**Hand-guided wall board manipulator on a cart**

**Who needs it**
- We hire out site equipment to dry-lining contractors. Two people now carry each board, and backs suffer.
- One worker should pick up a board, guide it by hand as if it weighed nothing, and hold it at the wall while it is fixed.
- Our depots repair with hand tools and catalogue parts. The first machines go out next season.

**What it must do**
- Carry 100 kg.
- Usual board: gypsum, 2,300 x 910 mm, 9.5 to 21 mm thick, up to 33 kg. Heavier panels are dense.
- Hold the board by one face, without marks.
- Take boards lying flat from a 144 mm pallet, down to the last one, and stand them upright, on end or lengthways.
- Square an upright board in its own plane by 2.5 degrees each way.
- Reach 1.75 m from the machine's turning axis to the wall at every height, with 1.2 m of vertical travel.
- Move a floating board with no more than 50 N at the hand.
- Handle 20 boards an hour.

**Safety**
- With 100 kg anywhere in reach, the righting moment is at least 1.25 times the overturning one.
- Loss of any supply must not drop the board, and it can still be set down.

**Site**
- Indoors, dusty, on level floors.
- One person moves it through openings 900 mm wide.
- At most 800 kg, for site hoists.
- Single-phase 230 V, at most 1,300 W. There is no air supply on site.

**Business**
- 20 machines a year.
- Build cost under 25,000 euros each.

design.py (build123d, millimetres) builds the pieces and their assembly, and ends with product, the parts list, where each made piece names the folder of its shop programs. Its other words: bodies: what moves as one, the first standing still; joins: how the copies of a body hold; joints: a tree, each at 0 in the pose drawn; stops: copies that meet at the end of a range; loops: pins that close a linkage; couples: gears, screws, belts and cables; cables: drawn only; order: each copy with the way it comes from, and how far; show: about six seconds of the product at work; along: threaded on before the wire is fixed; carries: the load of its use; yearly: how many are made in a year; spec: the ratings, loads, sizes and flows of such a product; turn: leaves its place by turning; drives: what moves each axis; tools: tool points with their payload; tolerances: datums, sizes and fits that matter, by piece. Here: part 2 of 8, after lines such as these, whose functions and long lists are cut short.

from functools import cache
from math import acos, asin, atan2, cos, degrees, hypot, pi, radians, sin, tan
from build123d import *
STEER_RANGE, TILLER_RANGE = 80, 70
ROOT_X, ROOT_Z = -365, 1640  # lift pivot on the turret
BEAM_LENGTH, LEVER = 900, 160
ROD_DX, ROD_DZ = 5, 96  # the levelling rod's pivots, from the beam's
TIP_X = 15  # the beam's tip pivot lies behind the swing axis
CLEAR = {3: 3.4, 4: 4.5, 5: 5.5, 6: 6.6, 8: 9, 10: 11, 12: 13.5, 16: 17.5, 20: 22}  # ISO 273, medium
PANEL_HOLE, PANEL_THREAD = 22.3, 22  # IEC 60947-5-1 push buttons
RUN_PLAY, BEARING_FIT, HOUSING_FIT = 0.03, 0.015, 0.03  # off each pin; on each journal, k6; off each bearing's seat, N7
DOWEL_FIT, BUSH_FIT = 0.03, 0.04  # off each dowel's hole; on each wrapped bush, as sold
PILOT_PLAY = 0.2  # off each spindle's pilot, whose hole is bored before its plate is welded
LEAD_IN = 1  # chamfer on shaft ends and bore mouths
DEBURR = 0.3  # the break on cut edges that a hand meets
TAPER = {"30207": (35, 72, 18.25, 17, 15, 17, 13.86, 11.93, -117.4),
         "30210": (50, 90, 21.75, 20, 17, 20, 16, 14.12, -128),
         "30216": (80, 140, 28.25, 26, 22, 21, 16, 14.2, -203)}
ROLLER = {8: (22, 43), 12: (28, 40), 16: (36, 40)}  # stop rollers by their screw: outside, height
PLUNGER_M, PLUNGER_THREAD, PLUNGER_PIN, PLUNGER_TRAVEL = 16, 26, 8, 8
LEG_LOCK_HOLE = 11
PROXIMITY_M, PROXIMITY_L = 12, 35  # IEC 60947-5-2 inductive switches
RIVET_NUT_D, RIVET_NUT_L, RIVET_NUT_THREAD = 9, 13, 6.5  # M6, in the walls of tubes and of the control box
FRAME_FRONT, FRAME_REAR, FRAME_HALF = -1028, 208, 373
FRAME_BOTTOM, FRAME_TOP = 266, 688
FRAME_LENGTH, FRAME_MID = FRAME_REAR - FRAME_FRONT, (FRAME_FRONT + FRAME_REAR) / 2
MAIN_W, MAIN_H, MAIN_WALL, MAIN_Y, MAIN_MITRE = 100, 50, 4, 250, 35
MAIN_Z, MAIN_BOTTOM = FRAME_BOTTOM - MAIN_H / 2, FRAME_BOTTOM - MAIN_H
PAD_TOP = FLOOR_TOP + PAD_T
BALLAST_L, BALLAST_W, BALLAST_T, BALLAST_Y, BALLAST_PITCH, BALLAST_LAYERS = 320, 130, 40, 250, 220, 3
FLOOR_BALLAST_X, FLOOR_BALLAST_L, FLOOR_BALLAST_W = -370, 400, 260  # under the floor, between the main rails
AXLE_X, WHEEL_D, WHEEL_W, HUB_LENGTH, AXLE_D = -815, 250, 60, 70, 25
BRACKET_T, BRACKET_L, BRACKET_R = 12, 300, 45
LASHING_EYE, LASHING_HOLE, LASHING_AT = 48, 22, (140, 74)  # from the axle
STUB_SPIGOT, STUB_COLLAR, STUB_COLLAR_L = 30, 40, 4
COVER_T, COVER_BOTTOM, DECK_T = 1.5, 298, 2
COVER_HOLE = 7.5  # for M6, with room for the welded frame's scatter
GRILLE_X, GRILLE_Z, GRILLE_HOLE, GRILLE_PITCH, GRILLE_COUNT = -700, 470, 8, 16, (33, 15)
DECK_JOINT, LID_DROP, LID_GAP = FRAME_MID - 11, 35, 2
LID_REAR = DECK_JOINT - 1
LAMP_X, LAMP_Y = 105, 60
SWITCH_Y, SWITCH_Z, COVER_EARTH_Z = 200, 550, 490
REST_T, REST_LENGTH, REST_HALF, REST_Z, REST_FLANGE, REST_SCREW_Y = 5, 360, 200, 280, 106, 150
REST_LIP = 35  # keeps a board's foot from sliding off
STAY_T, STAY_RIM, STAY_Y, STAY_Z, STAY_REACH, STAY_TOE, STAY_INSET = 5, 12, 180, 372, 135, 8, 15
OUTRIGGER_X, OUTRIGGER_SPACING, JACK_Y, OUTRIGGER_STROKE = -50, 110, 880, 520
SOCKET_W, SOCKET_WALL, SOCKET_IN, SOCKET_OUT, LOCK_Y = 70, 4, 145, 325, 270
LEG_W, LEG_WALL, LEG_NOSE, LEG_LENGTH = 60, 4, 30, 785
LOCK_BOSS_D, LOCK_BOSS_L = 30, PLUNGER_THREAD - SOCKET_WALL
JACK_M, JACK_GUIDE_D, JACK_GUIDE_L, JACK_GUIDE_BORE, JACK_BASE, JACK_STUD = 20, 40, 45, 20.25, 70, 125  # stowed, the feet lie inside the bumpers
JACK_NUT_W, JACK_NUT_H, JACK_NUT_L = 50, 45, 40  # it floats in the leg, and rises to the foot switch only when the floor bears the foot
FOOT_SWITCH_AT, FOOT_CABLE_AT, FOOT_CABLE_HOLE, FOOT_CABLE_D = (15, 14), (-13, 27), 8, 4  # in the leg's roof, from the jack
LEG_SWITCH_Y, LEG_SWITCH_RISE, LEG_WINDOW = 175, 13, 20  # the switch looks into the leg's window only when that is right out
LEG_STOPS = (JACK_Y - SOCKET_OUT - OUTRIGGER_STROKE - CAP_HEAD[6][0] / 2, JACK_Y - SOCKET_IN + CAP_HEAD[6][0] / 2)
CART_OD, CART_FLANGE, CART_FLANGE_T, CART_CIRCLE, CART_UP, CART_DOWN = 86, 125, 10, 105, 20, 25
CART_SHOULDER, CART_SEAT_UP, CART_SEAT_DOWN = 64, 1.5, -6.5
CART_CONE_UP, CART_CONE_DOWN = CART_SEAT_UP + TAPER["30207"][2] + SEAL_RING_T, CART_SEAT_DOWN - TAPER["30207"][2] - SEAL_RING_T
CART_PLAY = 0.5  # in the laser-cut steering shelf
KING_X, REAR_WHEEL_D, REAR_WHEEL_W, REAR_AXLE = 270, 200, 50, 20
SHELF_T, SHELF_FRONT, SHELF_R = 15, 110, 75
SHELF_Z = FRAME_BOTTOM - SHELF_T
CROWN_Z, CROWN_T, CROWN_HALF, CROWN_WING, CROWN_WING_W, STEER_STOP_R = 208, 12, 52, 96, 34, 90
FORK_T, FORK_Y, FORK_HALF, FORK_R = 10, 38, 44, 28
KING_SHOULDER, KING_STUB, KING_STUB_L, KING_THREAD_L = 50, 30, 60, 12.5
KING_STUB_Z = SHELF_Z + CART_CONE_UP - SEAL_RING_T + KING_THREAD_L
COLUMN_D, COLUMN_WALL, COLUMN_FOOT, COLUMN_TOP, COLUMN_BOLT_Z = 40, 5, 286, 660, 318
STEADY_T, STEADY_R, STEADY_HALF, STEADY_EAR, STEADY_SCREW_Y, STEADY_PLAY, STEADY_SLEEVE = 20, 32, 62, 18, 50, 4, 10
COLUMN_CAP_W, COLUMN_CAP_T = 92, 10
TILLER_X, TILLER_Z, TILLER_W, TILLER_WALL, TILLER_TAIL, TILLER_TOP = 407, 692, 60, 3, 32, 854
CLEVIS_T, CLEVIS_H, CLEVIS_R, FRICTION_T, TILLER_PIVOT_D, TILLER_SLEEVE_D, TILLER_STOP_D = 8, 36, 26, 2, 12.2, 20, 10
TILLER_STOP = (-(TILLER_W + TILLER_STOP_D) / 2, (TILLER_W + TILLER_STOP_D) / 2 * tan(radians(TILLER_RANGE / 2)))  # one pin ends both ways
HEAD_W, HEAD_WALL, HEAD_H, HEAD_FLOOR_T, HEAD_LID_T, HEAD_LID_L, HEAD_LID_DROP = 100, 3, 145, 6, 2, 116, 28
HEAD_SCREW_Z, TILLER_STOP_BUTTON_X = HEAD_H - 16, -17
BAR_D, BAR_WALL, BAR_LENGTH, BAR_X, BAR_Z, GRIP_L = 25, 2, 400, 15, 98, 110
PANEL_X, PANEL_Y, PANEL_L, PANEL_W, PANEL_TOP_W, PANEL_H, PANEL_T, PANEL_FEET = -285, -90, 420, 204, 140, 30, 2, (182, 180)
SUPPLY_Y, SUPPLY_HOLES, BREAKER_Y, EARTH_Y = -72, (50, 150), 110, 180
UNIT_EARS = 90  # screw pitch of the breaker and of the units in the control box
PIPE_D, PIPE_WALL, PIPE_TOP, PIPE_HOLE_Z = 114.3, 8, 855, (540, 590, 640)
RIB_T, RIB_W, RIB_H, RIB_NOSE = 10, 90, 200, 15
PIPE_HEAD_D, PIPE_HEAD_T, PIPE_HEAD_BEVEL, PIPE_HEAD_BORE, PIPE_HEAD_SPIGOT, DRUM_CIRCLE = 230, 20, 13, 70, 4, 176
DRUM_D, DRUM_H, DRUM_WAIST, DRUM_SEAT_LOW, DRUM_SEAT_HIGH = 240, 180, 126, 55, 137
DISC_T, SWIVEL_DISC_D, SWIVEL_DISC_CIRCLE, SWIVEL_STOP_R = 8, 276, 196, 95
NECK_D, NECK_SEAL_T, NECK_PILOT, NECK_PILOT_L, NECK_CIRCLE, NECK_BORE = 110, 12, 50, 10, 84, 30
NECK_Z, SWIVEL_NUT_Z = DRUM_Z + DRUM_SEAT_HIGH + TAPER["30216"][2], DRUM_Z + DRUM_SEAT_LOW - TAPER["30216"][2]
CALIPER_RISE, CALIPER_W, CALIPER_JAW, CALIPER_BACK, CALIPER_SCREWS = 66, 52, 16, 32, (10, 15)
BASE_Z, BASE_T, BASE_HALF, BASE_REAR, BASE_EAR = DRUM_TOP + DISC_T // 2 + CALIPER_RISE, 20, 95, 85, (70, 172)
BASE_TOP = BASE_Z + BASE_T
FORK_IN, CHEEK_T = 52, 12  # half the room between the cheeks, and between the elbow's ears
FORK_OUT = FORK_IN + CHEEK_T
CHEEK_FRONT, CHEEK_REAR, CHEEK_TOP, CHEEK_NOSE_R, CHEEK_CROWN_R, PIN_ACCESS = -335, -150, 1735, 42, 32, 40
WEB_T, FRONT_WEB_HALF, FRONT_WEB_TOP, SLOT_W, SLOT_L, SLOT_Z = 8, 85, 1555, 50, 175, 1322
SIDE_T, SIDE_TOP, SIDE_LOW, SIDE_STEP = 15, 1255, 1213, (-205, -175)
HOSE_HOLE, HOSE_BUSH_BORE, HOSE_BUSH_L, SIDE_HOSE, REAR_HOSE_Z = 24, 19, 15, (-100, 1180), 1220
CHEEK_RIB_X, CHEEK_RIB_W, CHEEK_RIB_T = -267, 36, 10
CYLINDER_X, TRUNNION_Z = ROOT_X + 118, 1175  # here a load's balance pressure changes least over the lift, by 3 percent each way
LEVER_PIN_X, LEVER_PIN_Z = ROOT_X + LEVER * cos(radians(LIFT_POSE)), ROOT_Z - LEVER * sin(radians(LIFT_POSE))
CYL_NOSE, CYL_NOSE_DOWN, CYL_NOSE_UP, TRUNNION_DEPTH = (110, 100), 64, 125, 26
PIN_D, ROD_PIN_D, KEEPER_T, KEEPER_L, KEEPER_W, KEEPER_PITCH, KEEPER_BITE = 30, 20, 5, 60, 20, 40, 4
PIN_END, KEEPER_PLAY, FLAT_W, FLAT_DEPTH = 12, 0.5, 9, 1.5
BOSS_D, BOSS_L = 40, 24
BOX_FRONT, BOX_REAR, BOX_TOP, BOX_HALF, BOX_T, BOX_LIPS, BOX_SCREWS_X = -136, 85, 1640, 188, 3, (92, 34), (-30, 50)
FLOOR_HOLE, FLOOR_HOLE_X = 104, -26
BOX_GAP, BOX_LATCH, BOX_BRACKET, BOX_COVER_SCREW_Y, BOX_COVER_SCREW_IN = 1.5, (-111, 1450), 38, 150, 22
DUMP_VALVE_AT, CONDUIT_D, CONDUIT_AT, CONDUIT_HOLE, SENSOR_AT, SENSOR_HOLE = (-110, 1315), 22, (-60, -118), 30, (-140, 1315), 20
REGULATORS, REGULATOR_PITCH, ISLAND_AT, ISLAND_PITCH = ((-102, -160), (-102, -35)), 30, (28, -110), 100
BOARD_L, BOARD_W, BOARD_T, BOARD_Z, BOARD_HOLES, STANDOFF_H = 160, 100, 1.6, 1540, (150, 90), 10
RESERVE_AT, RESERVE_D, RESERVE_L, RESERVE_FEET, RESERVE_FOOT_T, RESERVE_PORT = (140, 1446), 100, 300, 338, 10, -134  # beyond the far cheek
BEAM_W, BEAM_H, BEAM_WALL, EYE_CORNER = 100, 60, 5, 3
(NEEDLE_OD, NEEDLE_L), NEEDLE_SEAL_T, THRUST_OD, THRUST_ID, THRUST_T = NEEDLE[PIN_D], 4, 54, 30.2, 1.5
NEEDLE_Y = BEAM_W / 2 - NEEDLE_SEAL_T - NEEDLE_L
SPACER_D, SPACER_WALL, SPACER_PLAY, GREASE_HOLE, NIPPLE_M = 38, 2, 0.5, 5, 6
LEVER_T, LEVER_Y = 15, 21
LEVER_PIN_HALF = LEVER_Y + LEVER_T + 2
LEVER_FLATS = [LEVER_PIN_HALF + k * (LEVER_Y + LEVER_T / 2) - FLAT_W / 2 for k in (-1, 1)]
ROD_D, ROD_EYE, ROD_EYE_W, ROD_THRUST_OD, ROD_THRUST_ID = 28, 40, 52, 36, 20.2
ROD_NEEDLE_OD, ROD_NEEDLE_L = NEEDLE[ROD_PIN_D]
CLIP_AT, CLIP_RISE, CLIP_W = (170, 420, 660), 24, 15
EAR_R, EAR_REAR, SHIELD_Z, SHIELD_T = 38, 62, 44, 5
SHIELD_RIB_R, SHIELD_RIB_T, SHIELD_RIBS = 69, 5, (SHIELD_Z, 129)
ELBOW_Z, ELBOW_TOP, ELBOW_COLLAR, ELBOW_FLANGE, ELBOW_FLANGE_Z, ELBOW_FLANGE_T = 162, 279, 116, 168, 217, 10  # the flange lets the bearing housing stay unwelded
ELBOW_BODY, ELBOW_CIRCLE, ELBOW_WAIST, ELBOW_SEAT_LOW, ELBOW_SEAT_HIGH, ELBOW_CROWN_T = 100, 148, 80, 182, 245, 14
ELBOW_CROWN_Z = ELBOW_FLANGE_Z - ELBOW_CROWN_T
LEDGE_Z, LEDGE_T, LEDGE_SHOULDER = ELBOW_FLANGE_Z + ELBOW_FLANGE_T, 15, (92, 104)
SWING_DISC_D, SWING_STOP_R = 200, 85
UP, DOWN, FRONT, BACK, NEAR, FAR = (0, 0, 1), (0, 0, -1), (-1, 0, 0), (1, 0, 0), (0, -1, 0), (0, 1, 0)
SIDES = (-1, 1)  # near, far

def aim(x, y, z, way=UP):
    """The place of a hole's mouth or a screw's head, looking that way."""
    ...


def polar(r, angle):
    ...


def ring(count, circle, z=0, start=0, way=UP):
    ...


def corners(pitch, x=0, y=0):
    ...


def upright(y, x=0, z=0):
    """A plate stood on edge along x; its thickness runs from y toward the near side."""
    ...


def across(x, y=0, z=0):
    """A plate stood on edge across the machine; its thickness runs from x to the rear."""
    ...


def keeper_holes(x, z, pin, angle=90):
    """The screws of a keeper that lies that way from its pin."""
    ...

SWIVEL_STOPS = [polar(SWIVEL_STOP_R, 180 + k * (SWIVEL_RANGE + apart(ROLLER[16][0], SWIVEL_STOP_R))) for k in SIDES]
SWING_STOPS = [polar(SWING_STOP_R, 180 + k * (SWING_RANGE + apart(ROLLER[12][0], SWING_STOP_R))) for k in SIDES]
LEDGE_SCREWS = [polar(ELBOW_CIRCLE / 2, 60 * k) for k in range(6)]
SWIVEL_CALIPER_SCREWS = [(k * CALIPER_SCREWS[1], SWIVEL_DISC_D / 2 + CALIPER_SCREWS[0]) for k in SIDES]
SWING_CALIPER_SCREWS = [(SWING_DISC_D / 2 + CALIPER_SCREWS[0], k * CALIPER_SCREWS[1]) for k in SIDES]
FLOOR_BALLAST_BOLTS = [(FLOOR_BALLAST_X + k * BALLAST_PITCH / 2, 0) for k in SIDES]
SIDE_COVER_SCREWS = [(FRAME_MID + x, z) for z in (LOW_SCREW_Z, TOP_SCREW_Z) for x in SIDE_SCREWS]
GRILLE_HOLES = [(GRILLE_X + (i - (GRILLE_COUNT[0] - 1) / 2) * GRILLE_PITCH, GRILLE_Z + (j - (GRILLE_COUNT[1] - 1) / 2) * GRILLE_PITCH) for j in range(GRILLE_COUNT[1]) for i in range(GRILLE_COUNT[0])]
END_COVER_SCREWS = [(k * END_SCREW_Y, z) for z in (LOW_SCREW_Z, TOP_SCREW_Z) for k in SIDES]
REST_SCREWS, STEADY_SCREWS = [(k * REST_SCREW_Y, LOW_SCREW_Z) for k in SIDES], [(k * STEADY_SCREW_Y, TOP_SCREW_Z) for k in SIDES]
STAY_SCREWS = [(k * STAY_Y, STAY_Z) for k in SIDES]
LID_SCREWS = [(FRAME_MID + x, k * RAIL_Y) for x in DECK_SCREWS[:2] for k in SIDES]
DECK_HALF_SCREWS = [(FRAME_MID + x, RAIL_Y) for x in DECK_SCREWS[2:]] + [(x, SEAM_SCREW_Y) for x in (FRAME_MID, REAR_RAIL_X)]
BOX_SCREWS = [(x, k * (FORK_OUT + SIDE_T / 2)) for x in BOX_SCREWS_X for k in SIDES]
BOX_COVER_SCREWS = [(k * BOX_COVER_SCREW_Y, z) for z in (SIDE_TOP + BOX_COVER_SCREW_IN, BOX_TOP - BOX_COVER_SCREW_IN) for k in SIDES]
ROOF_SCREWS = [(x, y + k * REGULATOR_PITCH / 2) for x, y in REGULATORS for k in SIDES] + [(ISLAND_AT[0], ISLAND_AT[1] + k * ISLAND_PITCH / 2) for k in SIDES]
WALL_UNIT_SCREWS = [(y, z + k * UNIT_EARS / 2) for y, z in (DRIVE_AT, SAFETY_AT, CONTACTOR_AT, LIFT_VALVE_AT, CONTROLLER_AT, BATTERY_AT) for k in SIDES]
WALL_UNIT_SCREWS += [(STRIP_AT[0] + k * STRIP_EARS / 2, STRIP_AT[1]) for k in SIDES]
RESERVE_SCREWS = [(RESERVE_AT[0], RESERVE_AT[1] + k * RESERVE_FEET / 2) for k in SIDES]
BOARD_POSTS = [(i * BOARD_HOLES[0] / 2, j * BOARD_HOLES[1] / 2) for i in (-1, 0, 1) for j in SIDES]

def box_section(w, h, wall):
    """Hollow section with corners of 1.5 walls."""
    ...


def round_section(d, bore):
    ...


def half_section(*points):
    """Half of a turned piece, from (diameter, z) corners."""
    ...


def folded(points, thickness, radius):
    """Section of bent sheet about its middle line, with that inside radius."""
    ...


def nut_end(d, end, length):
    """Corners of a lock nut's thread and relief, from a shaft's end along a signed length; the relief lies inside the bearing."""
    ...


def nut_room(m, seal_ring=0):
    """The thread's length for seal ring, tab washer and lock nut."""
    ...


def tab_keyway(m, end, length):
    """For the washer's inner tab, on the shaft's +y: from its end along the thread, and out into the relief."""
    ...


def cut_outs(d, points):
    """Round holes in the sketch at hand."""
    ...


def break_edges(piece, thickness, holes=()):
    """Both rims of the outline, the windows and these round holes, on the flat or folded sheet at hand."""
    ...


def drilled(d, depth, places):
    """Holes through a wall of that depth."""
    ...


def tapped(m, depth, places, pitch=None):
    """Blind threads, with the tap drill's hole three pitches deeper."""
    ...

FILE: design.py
@cache
def make_pedestal_pipe():
    with BuildPart() as pipe:
        extrude(round_section(PIPE_D, PIPE_D - 2 * PIPE_WALL), amount=PIPE_TOP - PAD_TOP)
        drilled(HOSE_HOLE, 2 * PIPE_WALL, [aim(-PIPE_D / 2, 0, z - PAD_TOP, FRONT) for z in PIPE_HOLE_Z])  # feed, hose and signal cable go in here
    return pipe.part


@cache
def make_pedestal_rib():
    with BuildPart() as rib:
        with BuildSketch():
            Polygon((RIB_NOSE, 0), (RIB_W, 0), (RIB_W, RIB_NOSE), (RIB_NOSE, RIB_H), (0, RIB_H), (0, RIB_NOSE), align=None)
        extrude(amount=RIB_T)
    return rib.part


@cache
def make_pedestal_head():
    spigot, top = TAPER["30216"][1] - 0.1, PIPE_HEAD_T + PIPE_HEAD_SPIGOT
    with BuildPart() as head:
        revolve(half_section((PIPE_HEAD_BORE, 0), (PIPE_HEAD_D - 2 * PIPE_HEAD_BEVEL, 0), (PIPE_HEAD_D, PIPE_HEAD_BEVEL), (PIPE_HEAD_D, PIPE_HEAD_T), (spigot, PIPE_HEAD_T),
                             (spigot, top - LEAD_IN), (spigot - 2 * LEAD_IN, top), (PIPE_HEAD_BORE + 2 * LEAD_IN, top), (PIPE_HEAD_BORE, top - LEAD_IN)), Axis.Z)
        drilled(CLEAR[12], PIPE_HEAD_T, ring(8, DRUM_CIRCLE, PIPE_HEAD_T, 22.5))
    return head.part


@cache
def make_axle_bracket():
    with BuildPart() as bracket:
        with BuildSketch() as outline:
            top, knee = MAIN_Z + MAIN_H / 4 - WHEEL_D / 2, MAIN_BOTTOM - MAIN_H / 2 - WHEEL_D / 2
            Polygon((-BRACKET_L / 2, top), (-BRACKET_L / 2, knee), (-BRACKET_R, -BRACKET_R), (BRACKET_R, -BRACKET_R), (BRACKET_L / 2, knee), (BRACKET_L / 2, top), align=None)
            fillet(outline.vertices(), 12)
            with Locations(LASHING_AT):
                Circle(LASHING_EYE / 2)
            cut_outs(LASHING_HOLE, [LASHING_AT])
            Circle(STUB_SPIGOT / 2 + 0.2, mode=Mode.SUBTRACT)
        extrude(amount=BRACKET_T)
        break_edges(bracket, BRACKET_T, holes=[LASHING_HOLE])
    return bracket.part


@cache
def make_stub_axle():
    shaft, end = AXLE_D - RUN_PLAY, STUB_COLLAR_L + HUB_LENGTH - 0.5
    with BuildPart() as axle:
        revolve(half_section((0, 4 - BRACKET_T), (STUB_SPIGOT - 2 * LEAD_IN, 4 - BRACKET_T), (STUB_SPIGOT, 4 + LEAD_IN - BRACKET_T), (STUB_SPIGOT, 0), (STUB_COLLAR, 0), (STUB_COLLAR, STUB_COLLAR_L),
                             (shaft, STUB_COLLAR_L), (shaft, end - LEAD_IN), (shaft - 2 * LEAD_IN, end), (0, end)), Axis.Z)
        tapped(10, 22, [aim(0, 0, end)])
    return axle.part


@cache
def make_steering_shelf():
    half, neck = MAIN_Y - MAIN_W / 2, FRAME_REAR - KING_X
    with BuildPart() as shelf:
        with BuildSketch():
            Polygon((SHELF_FRONT - KING_X, -half), (neck, -half), (neck, -SHELF_R - 40), (neck + 40, -SHELF_R), (0, -SHELF_R),
                    (0, SHELF_R), (neck + 40, SHELF_R), (neck, SHELF_R + 40), (neck, half), (SHELF_FRONT - KING_X, half), align=None)
            Circle(SHELF_R)
            cut_outs(CART_OD + CART_PLAY, [(0, 0)])
            cut_outs(CLEAR[8], [polar(CART_CIRCLE / 2, 45 + 90 * k) for k in range(4)])
            cut_outs(8, [(-STEER_STOP_R, 0)])
        extrude(amount=SHELF_T)
        break_edges(shelf, SHELF_T)
    return shelf.part


@cache
def make_ballast_plate():
    with BuildPart() as plate:
        with BuildSketch():
            RectangleRounded(BALLAST_L, BALLAST_W, 15)
            cut_outs(CLEAR[16], [(k * BALLAST_PITCH / 2, 0) for k in SIDES])
        extrude(amount=BALLAST_T)
    return plate.part


@cache
def make_floor_ballast():
    with BuildPart() as plate:
        with BuildSketch():
            with Locations((FLOOR_BALLAST_X, 0)):
                RectangleRounded(FLOOR_BALLAST_L, FLOOR_BALLAST_W, 15)
            cut_outs(16, FLOOR_BALLAST_BOLTS)
        extrude(amount=BALLAST_T)
        break_edges(plate, BALLAST_T, holes=[16])
    return plate.part


# ================================================================ covers
def grille_hole():
    """Square, with both rims broken."""
    half = GRILLE_HOLE / 2
    side = [(half + DEBURR, 0), (half, DEBURR), (half, COVER_T - DEBURR), (half + DEBURR, COVER_T)]
    with BuildPart() as hole:
        for plane, mode in ((Plane.XZ, Mode.ADD), (Plane.YZ, Mode.INTERSECT)):
            with BuildSketch(plane):
                Polygon(*side, *[(-x, z) for x, z in reversed(side)], align=None)
            extrude(amount=GRILLE_HOLE, both=True, mode=mode)
    return hole.part


@cache
def make_side_cover():
    with BuildPart() as cover:
        with BuildSketch():
            with Locations((FRAME_MID, (COVER_BOTTOM + FRAME_TOP) / 2)):
                Rectangle(FRAME_LENGTH + 2 * COVER_T, FRAME_TOP - COVER_BOTTOM)
            cut_outs(COVER_HOLE, SIDE_COVER_SCREWS)
        extrude(amount=COVER_T)
        break_edges(cover, COVER_T)
        with Locations(*GRILLE_HOLES):
            add(grille_hole(), clean=False, mode=Mode.SUBTRACT)  # cooling air for the compressor
    return cover.part


def end_cover_blank():
    with BuildSketch() as blank:
        with Locations((0, (COVER_BOTTOM + FRAME_TOP) / 2)):
            RectangleRounded(2 * FRAME_HALF, FRAME_TOP - COVER_BOTTOM, 2)
        cut_outs(COVER_HOLE, END_COVER_SCREWS + REST_SCREWS + STEADY_SCREWS)
    return blank.sketch


@cache
def make_front_cover():
    with BuildPart() as cover:
        extrude(end_cover_blank(), amount=COVER_T)
        break_edges(cover, COVER_T)
        drilled(COVER_HOLE, COVER_T, [aim(y, z, COVER_T) for y, z in STAY_SCREWS])
    return cover.part


@cache
def make_rear_cover():
    with BuildPart() as cover:
        extrude(end_cover_blank(), amount=COVER_T)
        break_edges(cover, COVER_T)
        drilled(PANEL_HOLE, COVER_T, [aim(SWITCH_Y, SWITCH_Z, COVER_T)])
        drilled(SENSOR_HOLE, COVER_T, [aim(SWITCH_Y / 2, SWITCH_Z, COVER_T)])  # for the tiller's cable
        drilled(CLEAR[4], COVER_T, [aim(SWITCH_Y, COVER_EARTH_Z, COVER_T)])
    return cover.part


@cache
def make_front_lid():
    half, top = FRAME_HALF + COVER_T + LID_GAP + DECK_T / 2, DECK_T / 2
    with BuildPart() as lid:
        section = folded([(-half, DECK_T - LID_DROP), (-half, top), (half, top), (half, DECK_T - LID_DROP)], DECK_T, DECK_T)
        extrude(across(FRAME_FRONT - COVER_T) * section, amount=LID_REAR - FRAME_FRONT + COVER_T, dir=BACK)
        break_edges(lid, DECK_T)
        drilled(COVER_HOLE, DECK_T, [aim(x, y, DECK_T) for x, y in LID_SCREWS])
    return lid.part


@cache
def make_deck_half():
    with BuildPart() as deck:
        with BuildSketch():
            with Locations((DECK_JOINT, 0.5)):
                RectangleRounded(FRAME_REAR + COVER_T - DECK_JOINT, FRAME_HALF + COVER_T - 0.5, 2, align=Align.MIN)
            cut_outs(PIPE_D + 4, [(0, 0)])
            cut_outs(COVER_HOLE, DECK_HALF_SCREWS)
            cut_outs(PANEL_HOLE, [(LAMP_X, LAMP_Y)])
        extrude(amount=DECK_T)
        break_edges(deck, DECK_T)
    return deck.part


@cache
def make_board_rest():
    with BuildPart() as rest:
        section = folded([(-REST_T / 2, REST_FLANGE), (-REST_T / 2, REST_T / 2), (REST_T / 2 - REST_LENGTH, REST_T / 2), (REST_T / 2 - REST_LENGTH, REST_LIP)], REST_T, REST_T)
        extrude(upright(0) * section, amount=REST_HALF, both=True)
        break_edges(rest, REST_T)
        drilled(COVER_HOLE, REST_T, [aim(0, y, z - REST_Z, BACK) for y, z in REST_SCREWS + STAY_SCREWS])
    return rest.part


@cache
def make_rest_stay():
    """About the inside corner of the rest's fold."""
    top = REST_FLANGE - REST_T
    with BuildPart() as stay:
        with BuildSketch():
            Polygon((-STAY_TOE, 0), (0, STAY_TOE), (0, top), (-STAY_TOE, top), (-STAY_REACH, STAY_TOE), (-STAY_REACH, 0), align=None)
        extrude(amount=STAY_T)
        with BuildSketch() as window:
            Polygon((0, 0), (0, top), (-STAY_REACH, 0), align=None)
            offset(amount=-STAY_RIM)
            fillet(window.vertices(), STAY_T)
        extrude(amount=STAY_T, mode=Mode.SUBTRACT)
    return stay.part


@cache
def make_mains_panel():
    foot, top, leg = PANEL_T / 2, PANEL_H - PANEL_T / 2, (PANEL_TOP_W - PANEL_T) / 2
    with BuildPart() as panel:
        section = folded([(-PANEL_W / 2, foot), (-leg, foot), (-leg, top), (leg, top), (leg, foot), (PANEL_W / 2, foot)], PANEL_T, PANEL_T)
        extrude(upright(0) * section, amount=PANEL_L / 2, both=True)
        drilled(CLEAR[6], PANEL_T, [aim(x, y, PANEL_T) for x, y in corners(PANEL_FEET)])
        drilled(CLEAR[4], PANEL_T, [aim(x, y, PANEL_H) for x, y in corners(SUPPLY_HOLES, 0, SUPPLY_Y)])
        drilled(CLEAR[4], PANEL_T, [aim(k * UNIT_EARS / 2, BREAKER_Y, PANEL_H) for k in SIDES] + [aim(0, EARTH_Y, PANEL_H)])
    return panel.part


# ================================================================ outriggers
@cache
def make_outrigger_socket():
    with BuildPart() as socket:
        extrude(box_section(SOCKET_W, SOCKET_W, SOCKET_WALL), amount=SOCKET_OUT - SOCKET_IN)
        drilled(CLEAR[PLUNGER_M], SOCKET_WALL, [aim(-SOCKET_W / 2, 0, LOCK_Y - SOCKET_IN, FRONT)])
        drilled(PROXIMITY_M, SOCKET_WALL, [aim(-SOCKET_W / 2, LEG_SWITCH_RISE, LEG_SWITCH_Y - SOCKET_IN, FRONT)])
    return socket.part


@cache
def make_lock_boss():
    with BuildPart() as boss:
        extrude(round_section(LOCK_BOSS_D, PLUNGER_M), amount=LOCK_BOSS_L)
    return boss.part


@cache
def make_outrigger_leg():
    """z runs from the jack toward the cart."""
    with BuildPart() as leg:
        extrude(Pos(0, 0, -LEG_NOSE) * box_section(LEG_W, LEG_W, LEG_WALL), amount=LEG_LENGTH)
        drilled(CLEAR[JACK_M], LEG_W, [aim(0, -LEG_W / 2, 0, NEAR)])  # wound up, the jack's stud passes the roof
        drilled(RIVET_NUT_D, LEG_WALL, [aim(0, -LEG_W / 2, s, NEAR) for s in LEG_STOPS])
        drilled(LEG_LOCK_HOLE, LEG_WALL, [aim(LEG_W / 2, 0, JACK_Y - LOCK_Y - s, BACK) for s in (0, OUTRIGGER_STROKE)])
        drilled(LEG_WINDOW, LEG_WALL, [aim(LEG_W / 2, LEG_SWITCH_RISE, JACK_Y - LEG_SWITCH_Y, BACK)])
        for d, (x, z) in ((PROXIMITY_M, FOOT_SWITCH_AT), (FOOT_CABLE_HOLE, FOOT_CABLE_AT)):
            drilled(d, LEG_WALL, [aim(x, LEG_W / 2, z, FAR)])
    return leg.part


@cache
def make_jack_guide():
    with BuildPart() as guide:
        extrude(round_section(JACK_GUIDE_D, JACK_GUIDE_BORE), amount=JACK_GUIDE_L)
    return guide.part


@cache
def make_jack_nut():
    """z runs along the leg, whose walls keep it from turning."""
    with BuildPart() as nut:
        with BuildSketch():
            RectangleRounded(JACK_NUT_W, JACK_NUT_H, EYE_CORNER)
        extrude(amount=JACK_NUT_L / 2, both=True)
        drilled(JACK_M, JACK_NUT_H, [aim(0, JACK_NUT_H / 2, 0, FAR)])
    return nut.part


# ================================================================ steering
@cache
def make_bearing_cartridge():
    seat, c, e = TAPER["30207"][1] - HOUSING_FIT, LEAD_IN, DEBURR
    with BuildPart() as cartridge:
        revolve(half_section((seat + 2 * c, CART_UP), (seat, CART_UP - c), (seat, CART_SEAT_UP), (CART_SHOULDER, CART_SEAT_UP), (CART_SHOULDER, CART_SEAT_DOWN), (seat, CART_SEAT_DOWN),
                             (seat, c - CART_DOWN), (seat + 2 * c, -CART_DOWN), (CART_OD - 2 * e, -CART_DOWN), (CART_OD, e - CART_DOWN), (CART_OD, -CART_FLANGE_T),
                             (CART_FLANGE - 2 * e, -CART_FLANGE_T), (CART_FLANGE, e - CART_FLANGE_T), (CART_FLANGE, -e), (CART_FLANGE - 2 * e, 0),
                             (CART_OD - 0.05, 0), (CART_OD - 0.05, CART_UP - c), (CART_OD - 2 * c, CART_UP)), Axis.Z)
        drilled(8, CART_FLANGE_T, ring(4, CART_CIRCLE, 0, 45))
    return cartridge.part


@cache
def make_kingpin():
    journal, stub, top = TAPER["30207"][0], KING_STUB - 0.2, KING_STUB_Z + KING_STUB_L
    foot, shoulder = CROWN_Z + 4, SHELF_Z + CART_CONE_DOWN
    with BuildPart() as pin:
        revolve(half_section((0, top), (stub - 2 * LEAD_IN, top), (stub, top - LEAD_IN), (stub, KING_STUB_Z), *nut_end(journal, KING_STUB_Z, -KING_THREAD_L), (journal + BEARING_FIT, shoulder), (KING_SHOULDER, shoulder),
                             (KING_SHOULDER, CROWN_Z + CROWN_T), (STUB_SPIGOT, CROWN_Z + CROWN_T), (STUB_SPIGOT, foot + LEAD_IN), (STUB_SPIGOT - 2 * LEAD_IN, foot), (0, foot)), Axis.Z)
        tab_keyway(journal, KING_STUB_Z, -KING_THREAD_L)
        drilled(CLEAR[8], KING_STUB, [aim(0, KING_STUB / 2, COLUMN_BOLT_Z, FAR)])
    return pin.part


@cache
def make_fork_crown():
    edge = ROLLER[8][0] / 2 - STEER_STOP_R * cos(radians(STEER_RANGE))  # the wings meet the stop roller
    with BuildPart() as crown:
        with BuildSketch() as outline:
            Rectangle(2 * CROWN_HALF, 2 * CROWN_HALF)
            with Locations((edge + CROWN_WING_W / 2, 0)):
                Rectangle(CROWN_WING_W, 2 * CROWN_WING)
            fillet(outline.vertices(), 6)
            Circle(STUB_SPIGOT / 2 + 0.2, mode=Mode.SUBTRACT)
        extrude(amount=CROWN_T)
    return crown.part


@cache
def make_fork_leg():
    top = CROWN_Z - REAR_WHEEL_D / 2
    with BuildPart() as leg:
        with BuildSketch():
            Polygon((-FORK_HALF, top), (-FORK_R, 0), (FORK_R, 0), (FORK_HALF, top), align=None)
            Circle(FORK_R)
            Circle((REAR_AXLE + 0.5) / 2, mode=Mode.SUBTRACT)
        extrude(amount=FORK_T)
    return leg.part


@cache
def make_steering_column():
    with BuildPart() as column:
        extrude(round_section(COLUMN_D, COLUMN_D - 2 * COLUMN_WALL), amount=COLUMN_TOP - COLUMN_FOOT)
        drilled(CLEAR[8], COLUMN_D, [aim(0, COLUMN_D / 2, COLUMN_BOLT_Z - COLUMN_FOOT, FAR)])
    return column.part


@cache
def make_column_cap():
    with BuildPart() as cap:
        with BuildSketch():
            RectangleRounded(COLUMN_CAP_W, COLUMN_CAP_W, 24)
        extrude(amount=COLUMN_CAP_T)
    return cap.part


@cache
def make_column_steady():
    """The kingpin carries the column; this ring only catches it when the tiller is knocked."""
    back = FRAME_REAR + COVER_T - KING_X
    with BuildPart() as steady:
        with BuildSketch():
            Polygon((back, -STEADY_HALF), (back + STEADY_EAR, -STEADY_HALF), (back + STEADY_EAR, -STEADY_R), (0, -STEADY_R),
                    (0, STEADY_R), (back + STEADY_EAR, STEADY_R), (back + STEADY_EAR, STEADY_HALF), (back, STEADY_HALF), align=None)
            Circle(STEADY_R)
            Circle((COLUMN_D + STEADY_PLAY) / 2, mode=Mode.SUBTRACT)
        extrude(amount=STEADY_T)
        drilled(STEADY_SLEEVE + 0.2, STEADY_EAR, [aim(back, k * STEADY_SCREW_Y, STEADY_T / 2, FRONT) for k in SIDES])
    return steady.part


@cache
def make_tiller_clevis():
    """About the tiller's pivot."""
    front, foot = KING_X - TILLER_X - COLUMN_D / 2, COLUMN_TOP + COLUMN_CAP_T - TILLER_Z
    with BuildPart() as clevis:
        with BuildSketch() as outline:
            Polygon((front, foot), (CLEVIS_R, foot), (CLEVIS_R, CLEVIS_R), (TILLER_STOP[0] + 15, TILLER_STOP[1] + 15), (TILLER_STOP[0] - 15, TILLER_STOP[1] + 15), (front, foot + CLEVIS_H), align=None)
            fillet(outline.vertices().sort_by(Axis.X)[2:], 10)
            cut_outs(TILLER_PIVOT_D, [(0, 0)])
            cut_outs(TILLER_STOP_D - DOWEL_FIT, [TILLER_STOP])
        extrude(amount=CLEVIS_T)
    return clevis.part


@cache
def make_tiller_tube():
    with BuildPart() as tube:
        extrude(Pos(0, 0, -TILLER_TAIL) * box_section(TILLER_W, TILLER_W, TILLER_WALL), amount=TILLER_TOP - TILLER_Z + TILLER_TAIL)
        drilled(TILLER_SLEEVE_D, TILLER_W, [aim(0, TILLER_W / 2, 0, FAR)])
    return tube.part


@cache
def make_tiller_sleeve():
    """It bears the pivot bolt's squeeze, so that the tube doesn't."""
    with BuildPart() as sleeve:
        extrude(round_section(TILLER_SLEEVE_D, TILLER_PIVOT_D), amount=TILLER_W)
    return sleeve.part


@cache
def make_tiller_head_floor():
    with BuildPart() as floor:
        with BuildSketch():
            RectangleRounded(HEAD_W, HEAD_W, 1.5 * HEAD_WALL)
            cut_outs(SENSOR_HOLE, [(0, 0)])
        extrude(amount=HEAD_FLOOR_T)
    return floor.part


@cache
def make_tiller_head():
    with BuildPart() as head:
        extrude(box_section(HEAD_W, HEAD_W, HEAD_WALL), amount=HEAD_H)
        drilled(BAR_D, HEAD_W, [aim(BAR_X, HEAD_W / 2, BAR_Z, FAR)])
        drilled(RIVET_NUT_D, HEAD_WALL, [aim(-BAR_X, k * HEAD_W / 2, HEAD_SCREW_Z, (0, k, 0)) for k in SIDES])
    return head.part


@cache
def make_tiller_bar():
    with BuildPart() as bar:
        extrude(round_section(BAR_D, BAR_D - 2 * BAR_WALL), amount=BAR_LENGTH / 2, both=True)
    return bar.part


@cache
def make_tiller_lid():
    half, top = (HEAD_W + HEAD_LID_T) / 2, HEAD_H + 1.5 * HEAD_LID_T
    with BuildPart() as lid:
        section = folded([(-half, HEAD_H - HEAD_LID_DROP), (-half, top), (half, top), (half, HEAD_H - HEAD_LID_DROP)], HEAD_LID_T, HEAD_LID_T)
        extrude(across(0) * section, amount=HEAD_LID_L / 2, both=True)
        drilled(CLEAR[6], HEAD_LID_T, [aim(-BAR_X, k * (HEAD_W / 2 + HEAD_LID_T), HEAD_SCREW_Z, (0, k, 0)) for k in SIDES])
        drilled(PANEL_HOLE, HEAD_LID_T, [aim(TILLER_STOP_BUTTON_X, 0, top + HEAD_LID_T / 2)])
    return lid.part


# ================================================================ swivel
@cache
def make_swivel_drum():
    seat, c = TAPER["30216"][1] - HOUSING_FIT, LEAD_IN
    with BuildPart() as drum:
        revolve(half_section((seat + 2 * c, 0), (DRUM_D - 2 * c, 0), (DRUM_D, c), (DRUM_D, DRUM_H - c), (DRUM_D - 2 * c, DRUM_H), (seat + 2 * c, DRUM_H), (seat, DRUM_H - c),
                             (seat, DRUM_SEAT_HIGH), (DRUM_WAIST, DRUM_SEAT_HIGH), (DRUM_WAIST, DRUM_SEAT_LOW), (seat, DRUM_SEAT_LOW), (seat, c)), Axis.Z)
        tapped(12, 24, ring(8, DRUM_CIRCLE, 0, 22.5, DOWN))
        tapped(8, 16, ring(4, SWIVEL_DISC_CIRCLE, DRUM_H, 45))
        tapped(16, 26, [aim(x, y, DRUM_H) for x, y in SWIVEL_STOPS])
    return drum.part


@cache
def make_swivel_spindle():
    """Hollow, for the air hose, the feed and the signal cable."""
    journal, length, pilot, c = TAPER["30216"][0], nut_room(80), NECK_PILOT - PILOT_PLAY, LEAD_IN
    end, top = SWIVEL_NUT_Z - length, BASE_Z + NECK_PILOT_L
    with BuildPart() as spindle:
        revolve(half_section((NECK_BORE, end), *nut_end(journal, end, length), (journal + BEARING_FIT, NECK_Z), (NECK_D - 4 * c, NECK_Z), (NECK_D, NECK_Z + 2 * c), (NECK_D, BASE_Z),
                             (pilot, BASE_Z), (pilot, top - c), (pilot - 2 * c, top), (NECK_BORE, top)), Axis.Z)
        tab_keyway(journal, end, length)
        tapped(12, 24, ring(8, NECK_CIRCLE, BASE_Z, 22.5))
    return spindle.part


@cache
def make_swivel_disc():
    with BuildPart() as disc:
        with BuildSketch():
            Circle(SWIVEL_DISC_D / 2)
            cut_outs(NECK_D + 4, [(0, 0)])
            cut_outs(CLEAR[8], [polar(SWIVEL_DISC_CIRCLE / 2, 45 + 90 * k) for k in range(4)])
            cut_outs(CLEAR[16], SWIVEL_STOPS)
        extrude(amount=DISC_T)
    return disc.part


# ================================================================ turret
@cache
def make_turret_base():
    front = CHEEK_FRONT - 2 * WEB_T
    with BuildPart() as base:
        with BuildSketch() as outline:
            with Locations(((front + BASE_REAR + WEB_T) / 2, 0)):
                Rectangle(BASE_REAR + WEB_T - front, 2 * BASE_HALF)
            Rectangle(*BASE_EAR, align=(Align.CENTER, Align.MIN))  # carries the caliper
            fillet(outline.vertices(), 10)
            with Locations((CYLINDER_X, 0)):
                RectangleRounded(CYL_NOSE[0] + 24, 2 * FORK_IN, 4, mode=Mode.SUBTRACT)
            cut_outs(NECK_PILOT, [(0, 0)])
            cut_outs(CLEAR[12], [polar(NECK_CIRCLE / 2, 22.5 + 45 * k) for k in range(8)])
            cut_outs(CLEAR[8], SWIVEL_CALIPER_SCREWS)
            cut_outs(16, [(-SWIVEL_STOP_R, 0)])
        extrude(amount=BASE_T)
        break_edges(base, BASE_T)
    return base.part

@cache
def make_turret_cheek():
    rod = (ROOT_X + ROD_DX, ROOT_Z + ROD_DZ)
    crown = rod[1] + CHEEK_CROWN_R
    with BuildPart() as cheek:
        with BuildSketch() as outline:
            Polygon((CHEEK_FRONT, BASE_TOP), (CHEEK_REAR, BASE_TOP), (CHEEK_REAR, CHEEK_TOP), (CHEEK_RIB_X - 25, CHEEK_TOP), (rod[0] + 40, crown), (rod[0] - CHEEK_CROWN_R, crown),
                    (ROOT_X - CHEEK_NOSE_R - 6, ROOT_Z - 20), (CHEEK_FRONT, FRONT_WEB_TOP), align=None)
            fillet(outline.vertices().filter_by_position(Axis.X, ROOT_X - 2 * CHEEK_NOSE_R, ROOT_X), CHEEK_CROWN_R)
            cut_outs(PIN_D, [(ROOT_X, ROOT_Z), (CYLINDER_X, TRUNNION_Z)])
            cut_outs(ROD_PIN_D, [rod])
            cut_outs(PIN_ACCESS, [(LEVER_PIN_X, LEVER_PIN_Z)])  # the lever's pin goes in here
            cut_outs(6, keeper_holes(ROOT_X, ROOT_Z, PIN_D) + keeper_holes(*rod, ROD_PIN_D, 0))
        extrude(amount=CHEEK_T)
        break_edges(cheek, CHEEK_T, holes=[PIN_ACCESS])
    return cheek.part


@cache
def make_turret_side():
    with BuildPart() as side:
        with BuildSketch():
            Polygon((CHEEK_FRONT + 20, BASE_TOP), (BASE_REAR, BASE_TOP), (BASE_REAR, SIDE_TOP), (SIDE_STEP[1], SIDE_TOP), (SIDE_STEP[0], SIDE_LOW), (CHEEK_FRONT + 20, SIDE_LOW), align=None)
            cut_outs(PIN_D, [(CYLINDER_X, TRUNNION_Z)])
            cut_outs(6, keeper_holes(CYLINDER_X, TRUNNION_Z, PIN_D))
            cut_outs(HOSE_HOLE, [SIDE_HOSE])
        extrude(amount=SIDE_T)
        break_edges(side, SIDE_T, holes=[HOSE_HOLE])
        tapped(8, 16, [aim(x, SIDE_TOP, SIDE_T / 2, FAR) for x in BOX_SCREWS_X])
    return side.part


@cache
def make_turret_front_web():
    with BuildPart() as web:
        with BuildSketch() as outline:
            with Locations((0, BASE_TOP)):
                Rectangle(2 * FRONT_WEB_HALF, FRONT_WEB_TOP - BASE_TOP, align=(Align.CENTER, Align.MIN))
            fillet(outline.vertices().group_by(Axis.Y)[-1], 10)
            with Locations((0, SLOT_Z)):
                RectangleRounded(SLOT_W, SLOT_L, 12, mode=Mode.SUBTRACT)  # reaches the rod lock's hand release
        extrude(amount=WEB_T)
        break_edges(web, WEB_T)
    return web.part


@cache
def make_turret_rear_web():
    with BuildPart() as web:
        with BuildSketch():
            with Locations((0, BASE_TOP)):
                Rectangle(2 * FORK_OUT - CHEEK_T, CHEEK_TOP - BASE_TOP, align=(Align.CENTER, Align.MIN))
            cut_outs(HOSE_HOLE, [(0, REAR_HOSE_Z)])
        extrude(amount=WEB_T)
        break_edges(web, WEB_T, holes=[HOSE_HOLE])
    return web.part


@cache
def make_turret_end_plate():
    with BuildPart() as plate:
        with BuildSketch():
            Rectangle(2 * FORK_OUT, SIDE_TOP - BASE_TOP, align=(Align.CENTER, Align.MIN))
        extrude(amount=WEB_T)
    return plate.part


@cache
def make_cheek_rib():
    with BuildPart() as rib:
        with BuildSketch():
            Polygon((0, SIDE_LOW), (SIDE_T, SIDE_LOW), (CHEEK_RIB_W, SIDE_LOW + 30), (CHEEK_RIB_W, CHEEK_TOP - 20), (SIDE_T, CHEEK_TOP - 10), (0, CHEEK_TOP - 10), align=None)
        extrude(amount=CHEEK_RIB_T)
        break_edges(rib, CHEEK_RIB_T)
    return rib.part


@cache
def make_pin_boss():
    with BuildPart() as boss:
        extrude(round_section(BOSS_D, ROD_PIN_D), amount=BOSS_L)
    return boss.part


def pin_section(d, length):
    shaft = d - RUN_PLAY
    return half_section((0, 0), (shaft - 2 * LEAD_IN, 0), (shaft, LEAD_IN), (shaft, length - LEAD_IN), (shaft - 2 * LEAD_IN, length), (0, length))


def cross_slots(d, starts, width, depth):
    with BuildSketch(Plane.YZ) as slots:
        with Locations(*[(d / 2 - depth, z) for z in starts]):
            RectangleRounded(d, width, KEEPER_PLAY, align=Align.MIN)
    extrude(slots.sketch, amount=d, both=True, mode=Mode.SUBTRACT)


def keeper_slot(d, z):
    cross_slots(d, [z], KEEPER_T + KEEPER_PLAY, KEEPER_BITE + KEEPER_PLAY)


@cache
def make_beam_pin():
    with BuildPart() as pin:
        revolve(pin_section(PIN_D, 2 * FORK_OUT + PIN_END), Axis.Z)
        keeper_slot(PIN_D, 2 * FORK_OUT)
    return pin.part


@cache
def make_rod_pin():
    with BuildPart() as pin:
        revolve(pin_section(ROD_PIN_D, 2 * FORK_OUT + PIN_END), Axis.Z)
        keeper_slot(ROD_PIN_D, 2 * FORK_OUT)
    return pin.part


TRUNNION_IN = CYL_NOSE[1] / 2 - TRUNNION_DEPTH + 1
TRUNNION_GRIP = FORK_OUT + SIDE_T - TRUNNION_IN


@cache
def make_trunnion_pin():
    with BuildPart() as pin:
        revolve(pin_section(PIN_D, TRUNNION_GRIP + PIN_END), Axis.Z)
        keeper_slot(PIN_D, TRUNNION_GRIP)
    return pin.part


@cache
def make_lever_pin():
    with BuildPart() as pin:
        revolve(pin_section(PIN_D, 2 * LEVER_PIN_HALF), Axis.Z)
        cross_slots(PIN_D, LEVER_FLATS, FLAT_W, FLAT_DEPTH)  # the set screws stand in these
    return pin.part


@cache
def make_keeper_plate():
    with BuildPart() as keeper:
        with BuildSketch():
            RectangleRounded(KEEPER_L, KEEPER_W, 3)
            cut_outs(CLEAR[6], [(k * KEEPER_PITCH / 2, 0) for k in SIDES])
        extrude(amount=KEEPER_T)
    return keeper.part


@cache
def make_control_box():
    front, rear, floor, roof = BOX_FRONT + BOX_T / 2, BOX_REAR - BOX_T / 2, SIDE_TOP + BOX_T / 2, BOX_TOP - BOX_T / 2
    with BuildPart() as box:
        section = folded([(rear, SIDE_TOP + BOX_LIPS[0]), (rear, floor), (front, floor), (front, roof), (rear, roof), (rear, BOX_TOP - BOX_LIPS[1])], BOX_T, BOX_T)
        extrude(upright(0) * section, amount=BOX_HALF, both=True)
        break_edges(box, BOX_T)
        drilled(CLEAR[8], BOX_T, [aim(x, y, SIDE_TOP, DOWN) for x, y in BOX_SCREWS])
        drilled(FLOOR_HOLE, BOX_T, [aim(FLOOR_HOLE_X, 0, SIDE_TOP, DOWN)])  # hoses and cable from the spindle
        drilled(CLEAR[6], BOX_T, [aim(x, y, BOX_TOP) for x, y in ROOF_SCREWS])
        drilled(2 * CONDUIT_HOLE, BOX_T, [aim(*ISLAND_AT, BOX_TOP)])  # the valve island's ports and plug
        drilled(CONDUIT_HOLE, BOX_T, [aim(*CONDUIT_AT, BOX_TOP)])
        drilled(SENSOR_HOLE, BOX_T, [aim(BOX_FRONT, *SENSOR_AT, FRONT)])
        drilled(CLEAR[6], BOX_T, [aim(BOX_FRONT, y, z, FRONT) for y, z in RESERVE_SCREWS])
        drilled(CONDUIT_HOLE, BOX_T, [aim(BOX_FRONT, RESERVE_AT[0], RESERVE_AT[1] + RESERVE_PORT, FRONT)])  # the air reserve's ports
        drilled(3, BOX_T, [aim(BOX_FRONT, y, BOARD_Z + z, FRONT) for y, z in BOARD_POSTS])
        drilled(CLEAR[4], BOX_T, [aim(BOX_FRONT, y, z, FRONT) for y, z in WALL_UNIT_SCREWS])
        drilled(RIVET_NUT_D, BOX_T, [aim(BOX_REAR, y, z, BACK) for y, z in BOX_COVER_SCREWS])
        drilled(PANEL_HOLE, BOX_T, [aim(BOX_REAR, *DUMP_VALVE_AT, BACK)])
    return box.part


@cache
def make_box_bracket():
    with BuildPart() as bracket:
        extrude(folded([(BOX_T / 2, BOX_BRACKET), (BOX_T / 2, BOX_T / 2), (BOX_BRACKET, BOX_T / 2)], BOX_T, BOX_T), amount=BOX_BRACKET / 2, both=True)
        drilled(RIVET_NUT_D, BOX_T, [aim(BOX_LATCH[0] - BOX_FRONT - BOX_T, 0, 0, NEAR)])
    return bracket.part


@cache
def make_box_cover():
    half, rear = BOX_HALF + BOX_GAP + COVER_T / 2, BOX_REAR + COVER_T / 2
    with BuildPart() as cover:
        section = folded([(BOX_FRONT, -half), (rear, -half), (rear, half), (BOX_FRONT, half)], COVER_T, COVER_T)
        extrude(Pos(0, 0, SIDE_TOP) * section, amount=BOX_TOP - SIDE_TOP, dir=UP)
        drilled(COVER_HOLE, COVER_T, [aim(BOX_REAR, y, z, FRONT) for y, z in BOX_COVER_SCREWS])
        drilled(COVER_HOLE, COVER_T, [aim(BOX_LATCH[0], k * (half + COVER_T / 2), BOX_LATCH[1], (0, k, 0)) for k in SIDES])
        drilled(PIN_ACCESS, COVER_T, [aim(BOX_REAR, *DUMP_VALVE_AT, FRONT)])
        break_edges(cover, COVER_T, holes=[PIN_ACCESS])
    return cover.part


@cache
def make_interlock_board():
    with BuildPart() as board:
        with BuildSketch():
            Rectangle(BOARD_L, BOARD_W)
            cut_outs(3.2, BOARD_POSTS)
        extrude(amount=BOARD_T)
    return board.part


# ================================================================ lift beam and levelling rod
@cache
def make_lift_beam():
    """z runs from the root pivot to the tip."""
    with BuildPart() as beam:
        extrude(Pos(0, 0, BEAM_H / 2) * box_section(BEAM_W, BEAM_H, BEAM_WALL), amount=BEAM_LENGTH - BEAM_H)
        drilled(5, BEAM_WALL, [aim(BEAM_W / 2, 0, s, BACK) for s in CLIP_AT])
    return beam.part


@cache
def make_beam_eye():
    with BuildPart() as eye:
        with BuildSketch():
            RectangleRounded(BEAM_H, BEAM_H, EYE_CORNER)
            Circle((NEEDLE_OD - HOUSING_FIT) / 2, mode=Mode.SUBTRACT)
        extrude(amount=BEAM_W / 2, both=True)
        drilled(NIPPLE_M, BEAM_H / 2, [aim(BEAM_H / 2, 0, 0, BACK)])
    return eye.part


@cache
def make_needle_spacer():
    """It keeps an eye's two needle bearings from walking inward, and holds their grease."""
    with BuildPart() as spacer:
        extrude(round_section(SPACER_D, SPACER_D - 2 * SPACER_WALL), amount=NEEDLE_Y - SPACER_PLAY / 2, both=True)
        drilled(GREASE_HOLE, SPACER_D, [aim(SPACER_D / 2, 0, 0, BACK)])
    return spacer.part


@cache
def make_lift_lever():
    half = BEAM_H / 2 - EYE_CORNER
    with BuildPart() as lever:
        with BuildSketch():
            Polygon((BEAM_H / 2, -half), (LEVER, -half), (LEVER, half), (BEAM_H / 2, half), align=None)
            with Locations((LEVER, 0)):
                Circle(half)
                Circle(PIN_D / 2, mode=Mode.SUBTRACT)
        extrude(amount=LEVER_T)
        drilled(8, half, [aim(LEVER, half, LEVER_T / 2, FAR)])  # set screw on the pin
    return lever.part


@cache
def make_levelling_rod():
    with BuildPart() as rod:
        Cylinder(ROD_D / 2, BEAM_LENGTH - ROD_EYE)
    return rod.part


@cache
def make_rod_eye():
    """Bored after welding to the beam's own centres, so that the elbow stays plumb."""
    with BuildPart() as eye:
        with BuildSketch():
            RectangleRounded(ROD_EYE, ROD_EYE, EYE_CORNER)
            Circle((ROD_NEEDLE_OD - HOUSING_FIT) / 2, mode=Mode.SUBTRACT)
        extrude(amount=ROD_EYE_W / 2, both=True)
        drilled(NIPPLE_M, ROD_EYE / 2, [aim(0, ROD_EYE / 2, 0, FAR)])
    return eye.part


# ================================================================ elbow and swing arm
@cache
def make_elbow_ear():
    rod = (TIP_X + ROD_DX, ROD_DZ)
    with BuildPart() as ear:
        with BuildSketch():
            Polygon((TIP_X - EAR_R, 0), (TIP_X + EAR_R, 0), (EAR_REAR, SHIELD_Z), (EAR_REAR, rod[1] + 20), (EAR_REAR - 14, ELBOW_CROWN_Z), (0, ELBOW_CROWN_Z), (0, SHIELD_Z), (TIP_X - EAR_R, SHIELD_Z - 10), align=None)
            with Locations((TIP_X, 0)):
                Circle(EAR_R)
            cut_outs(PIN_D, [(TIP_X, 0)])
            cut_outs(ROD_PIN_D, [rod])
            cut_outs(6, keeper_holes(TIP_X, 0, PIN_D) + keeper_holes(*rod, ROD_PIN_D, 0))
        extrude(amount=CHEEK_T)
    return ear.part


@cache
def make_elbow_shield():
    with BuildPart() as shield:
        with BuildSketch():
            Circle(FORK_OUT)
            Circle(FORK_OUT - SHIELD_T, mode=Mode.SUBTRACT)
            split(bisect_by=Plane.YZ, keep=Keep.BOTTOM)
        extrude(amount=ELBOW_CROWN_Z - SHIELD_Z)
    return shield.part


@cache
def make_shield_rib():
    with BuildPart() as rib:
        with BuildSketch():
            Circle(SHIELD_RIB_R)
            Circle(FORK_OUT, mode=Mode.SUBTRACT)
            split(bisect_by=Plane.YZ, keep=Keep.BOTTOM)
        extrude(amount=SHIELD_RIB_T)
    return rib.part


@cache
def make_elbow_crown():
    """It tops the welded fork, and takes the bearing housing."""
    with BuildPart() as crown:
        with BuildSketch():
            Circle(ELBOW_FLANGE / 2)
            cut_outs(ELBOW_BODY, [(0, 0)])
            cut_outs(CLEAR[8], LEDGE_SCREWS)
        extrude(amount=ELBOW_CROWN_T)
    return crown.part


@cache
def make_elbow_housing():
    """Never welded. Its bearings are pressed in and set on the bench, where the nut stands clear of it."""
    seat, body, c = TAPER["30210"][1] - HOUSING_FIT, ELBOW_BODY - 0.05, LEAD_IN
    with BuildPart() as housing:
        revolve(half_section((seat + 2 * c, ELBOW_Z), (body - 2 * c, ELBOW_Z), (body, ELBOW_Z + c), (body, ELBOW_FLANGE_Z), (ELBOW_FLANGE, ELBOW_FLANGE_Z), (ELBOW_FLANGE, LEDGE_Z), (ELBOW_COLLAR, LEDGE_Z),
                             (ELBOW_COLLAR, ELBOW_TOP - c), (ELBOW_COLLAR - 2 * c, ELBOW_TOP), (seat + 2 * c, ELBOW_TOP), (seat, ELBOW_TOP - c), (seat, ELBOW_SEAT_HIGH), (ELBOW_WAIST, ELBOW_SEAT_HIGH),
                             (ELBOW_WAIST, ELBOW_SEAT_LOW), (seat, ELBOW_SEAT_LOW), (seat, ELBOW_Z + c)), Axis.Z)
        drilled(CLEAR[8], ELBOW_FLANGE_T, [aim(x, y, LEDGE_Z) for x, y in LEDGE_SCREWS])
    return housing.part


@cache
def make_caliper_ledge():
    with BuildPart() as ledge:
        with BuildSketch():
            Circle(ELBOW_FLANGE / 2)
            RectangleRounded(*LEDGE_SHOULDER, 8, align=(Align.MIN, Align.CENTER))  # carries the stops
            RectangleRounded(SWING_DISC_D / 2 + CALIPER_BACK, CALIPER_W + 4, 6, align=(Align.MIN, Align.CENTER))
            cut_outs(ELBOW_COLLAR + 1, [(0, 0)])
            cut_outs(8, LEDGE_SCREWS)
            cut_outs(CLEAR[8], SWING_CALIPER_SCREWS)
            cut_outs(12, SWING_STOPS)
        extrude(amount=LEDGE_T)
    return ledge.part
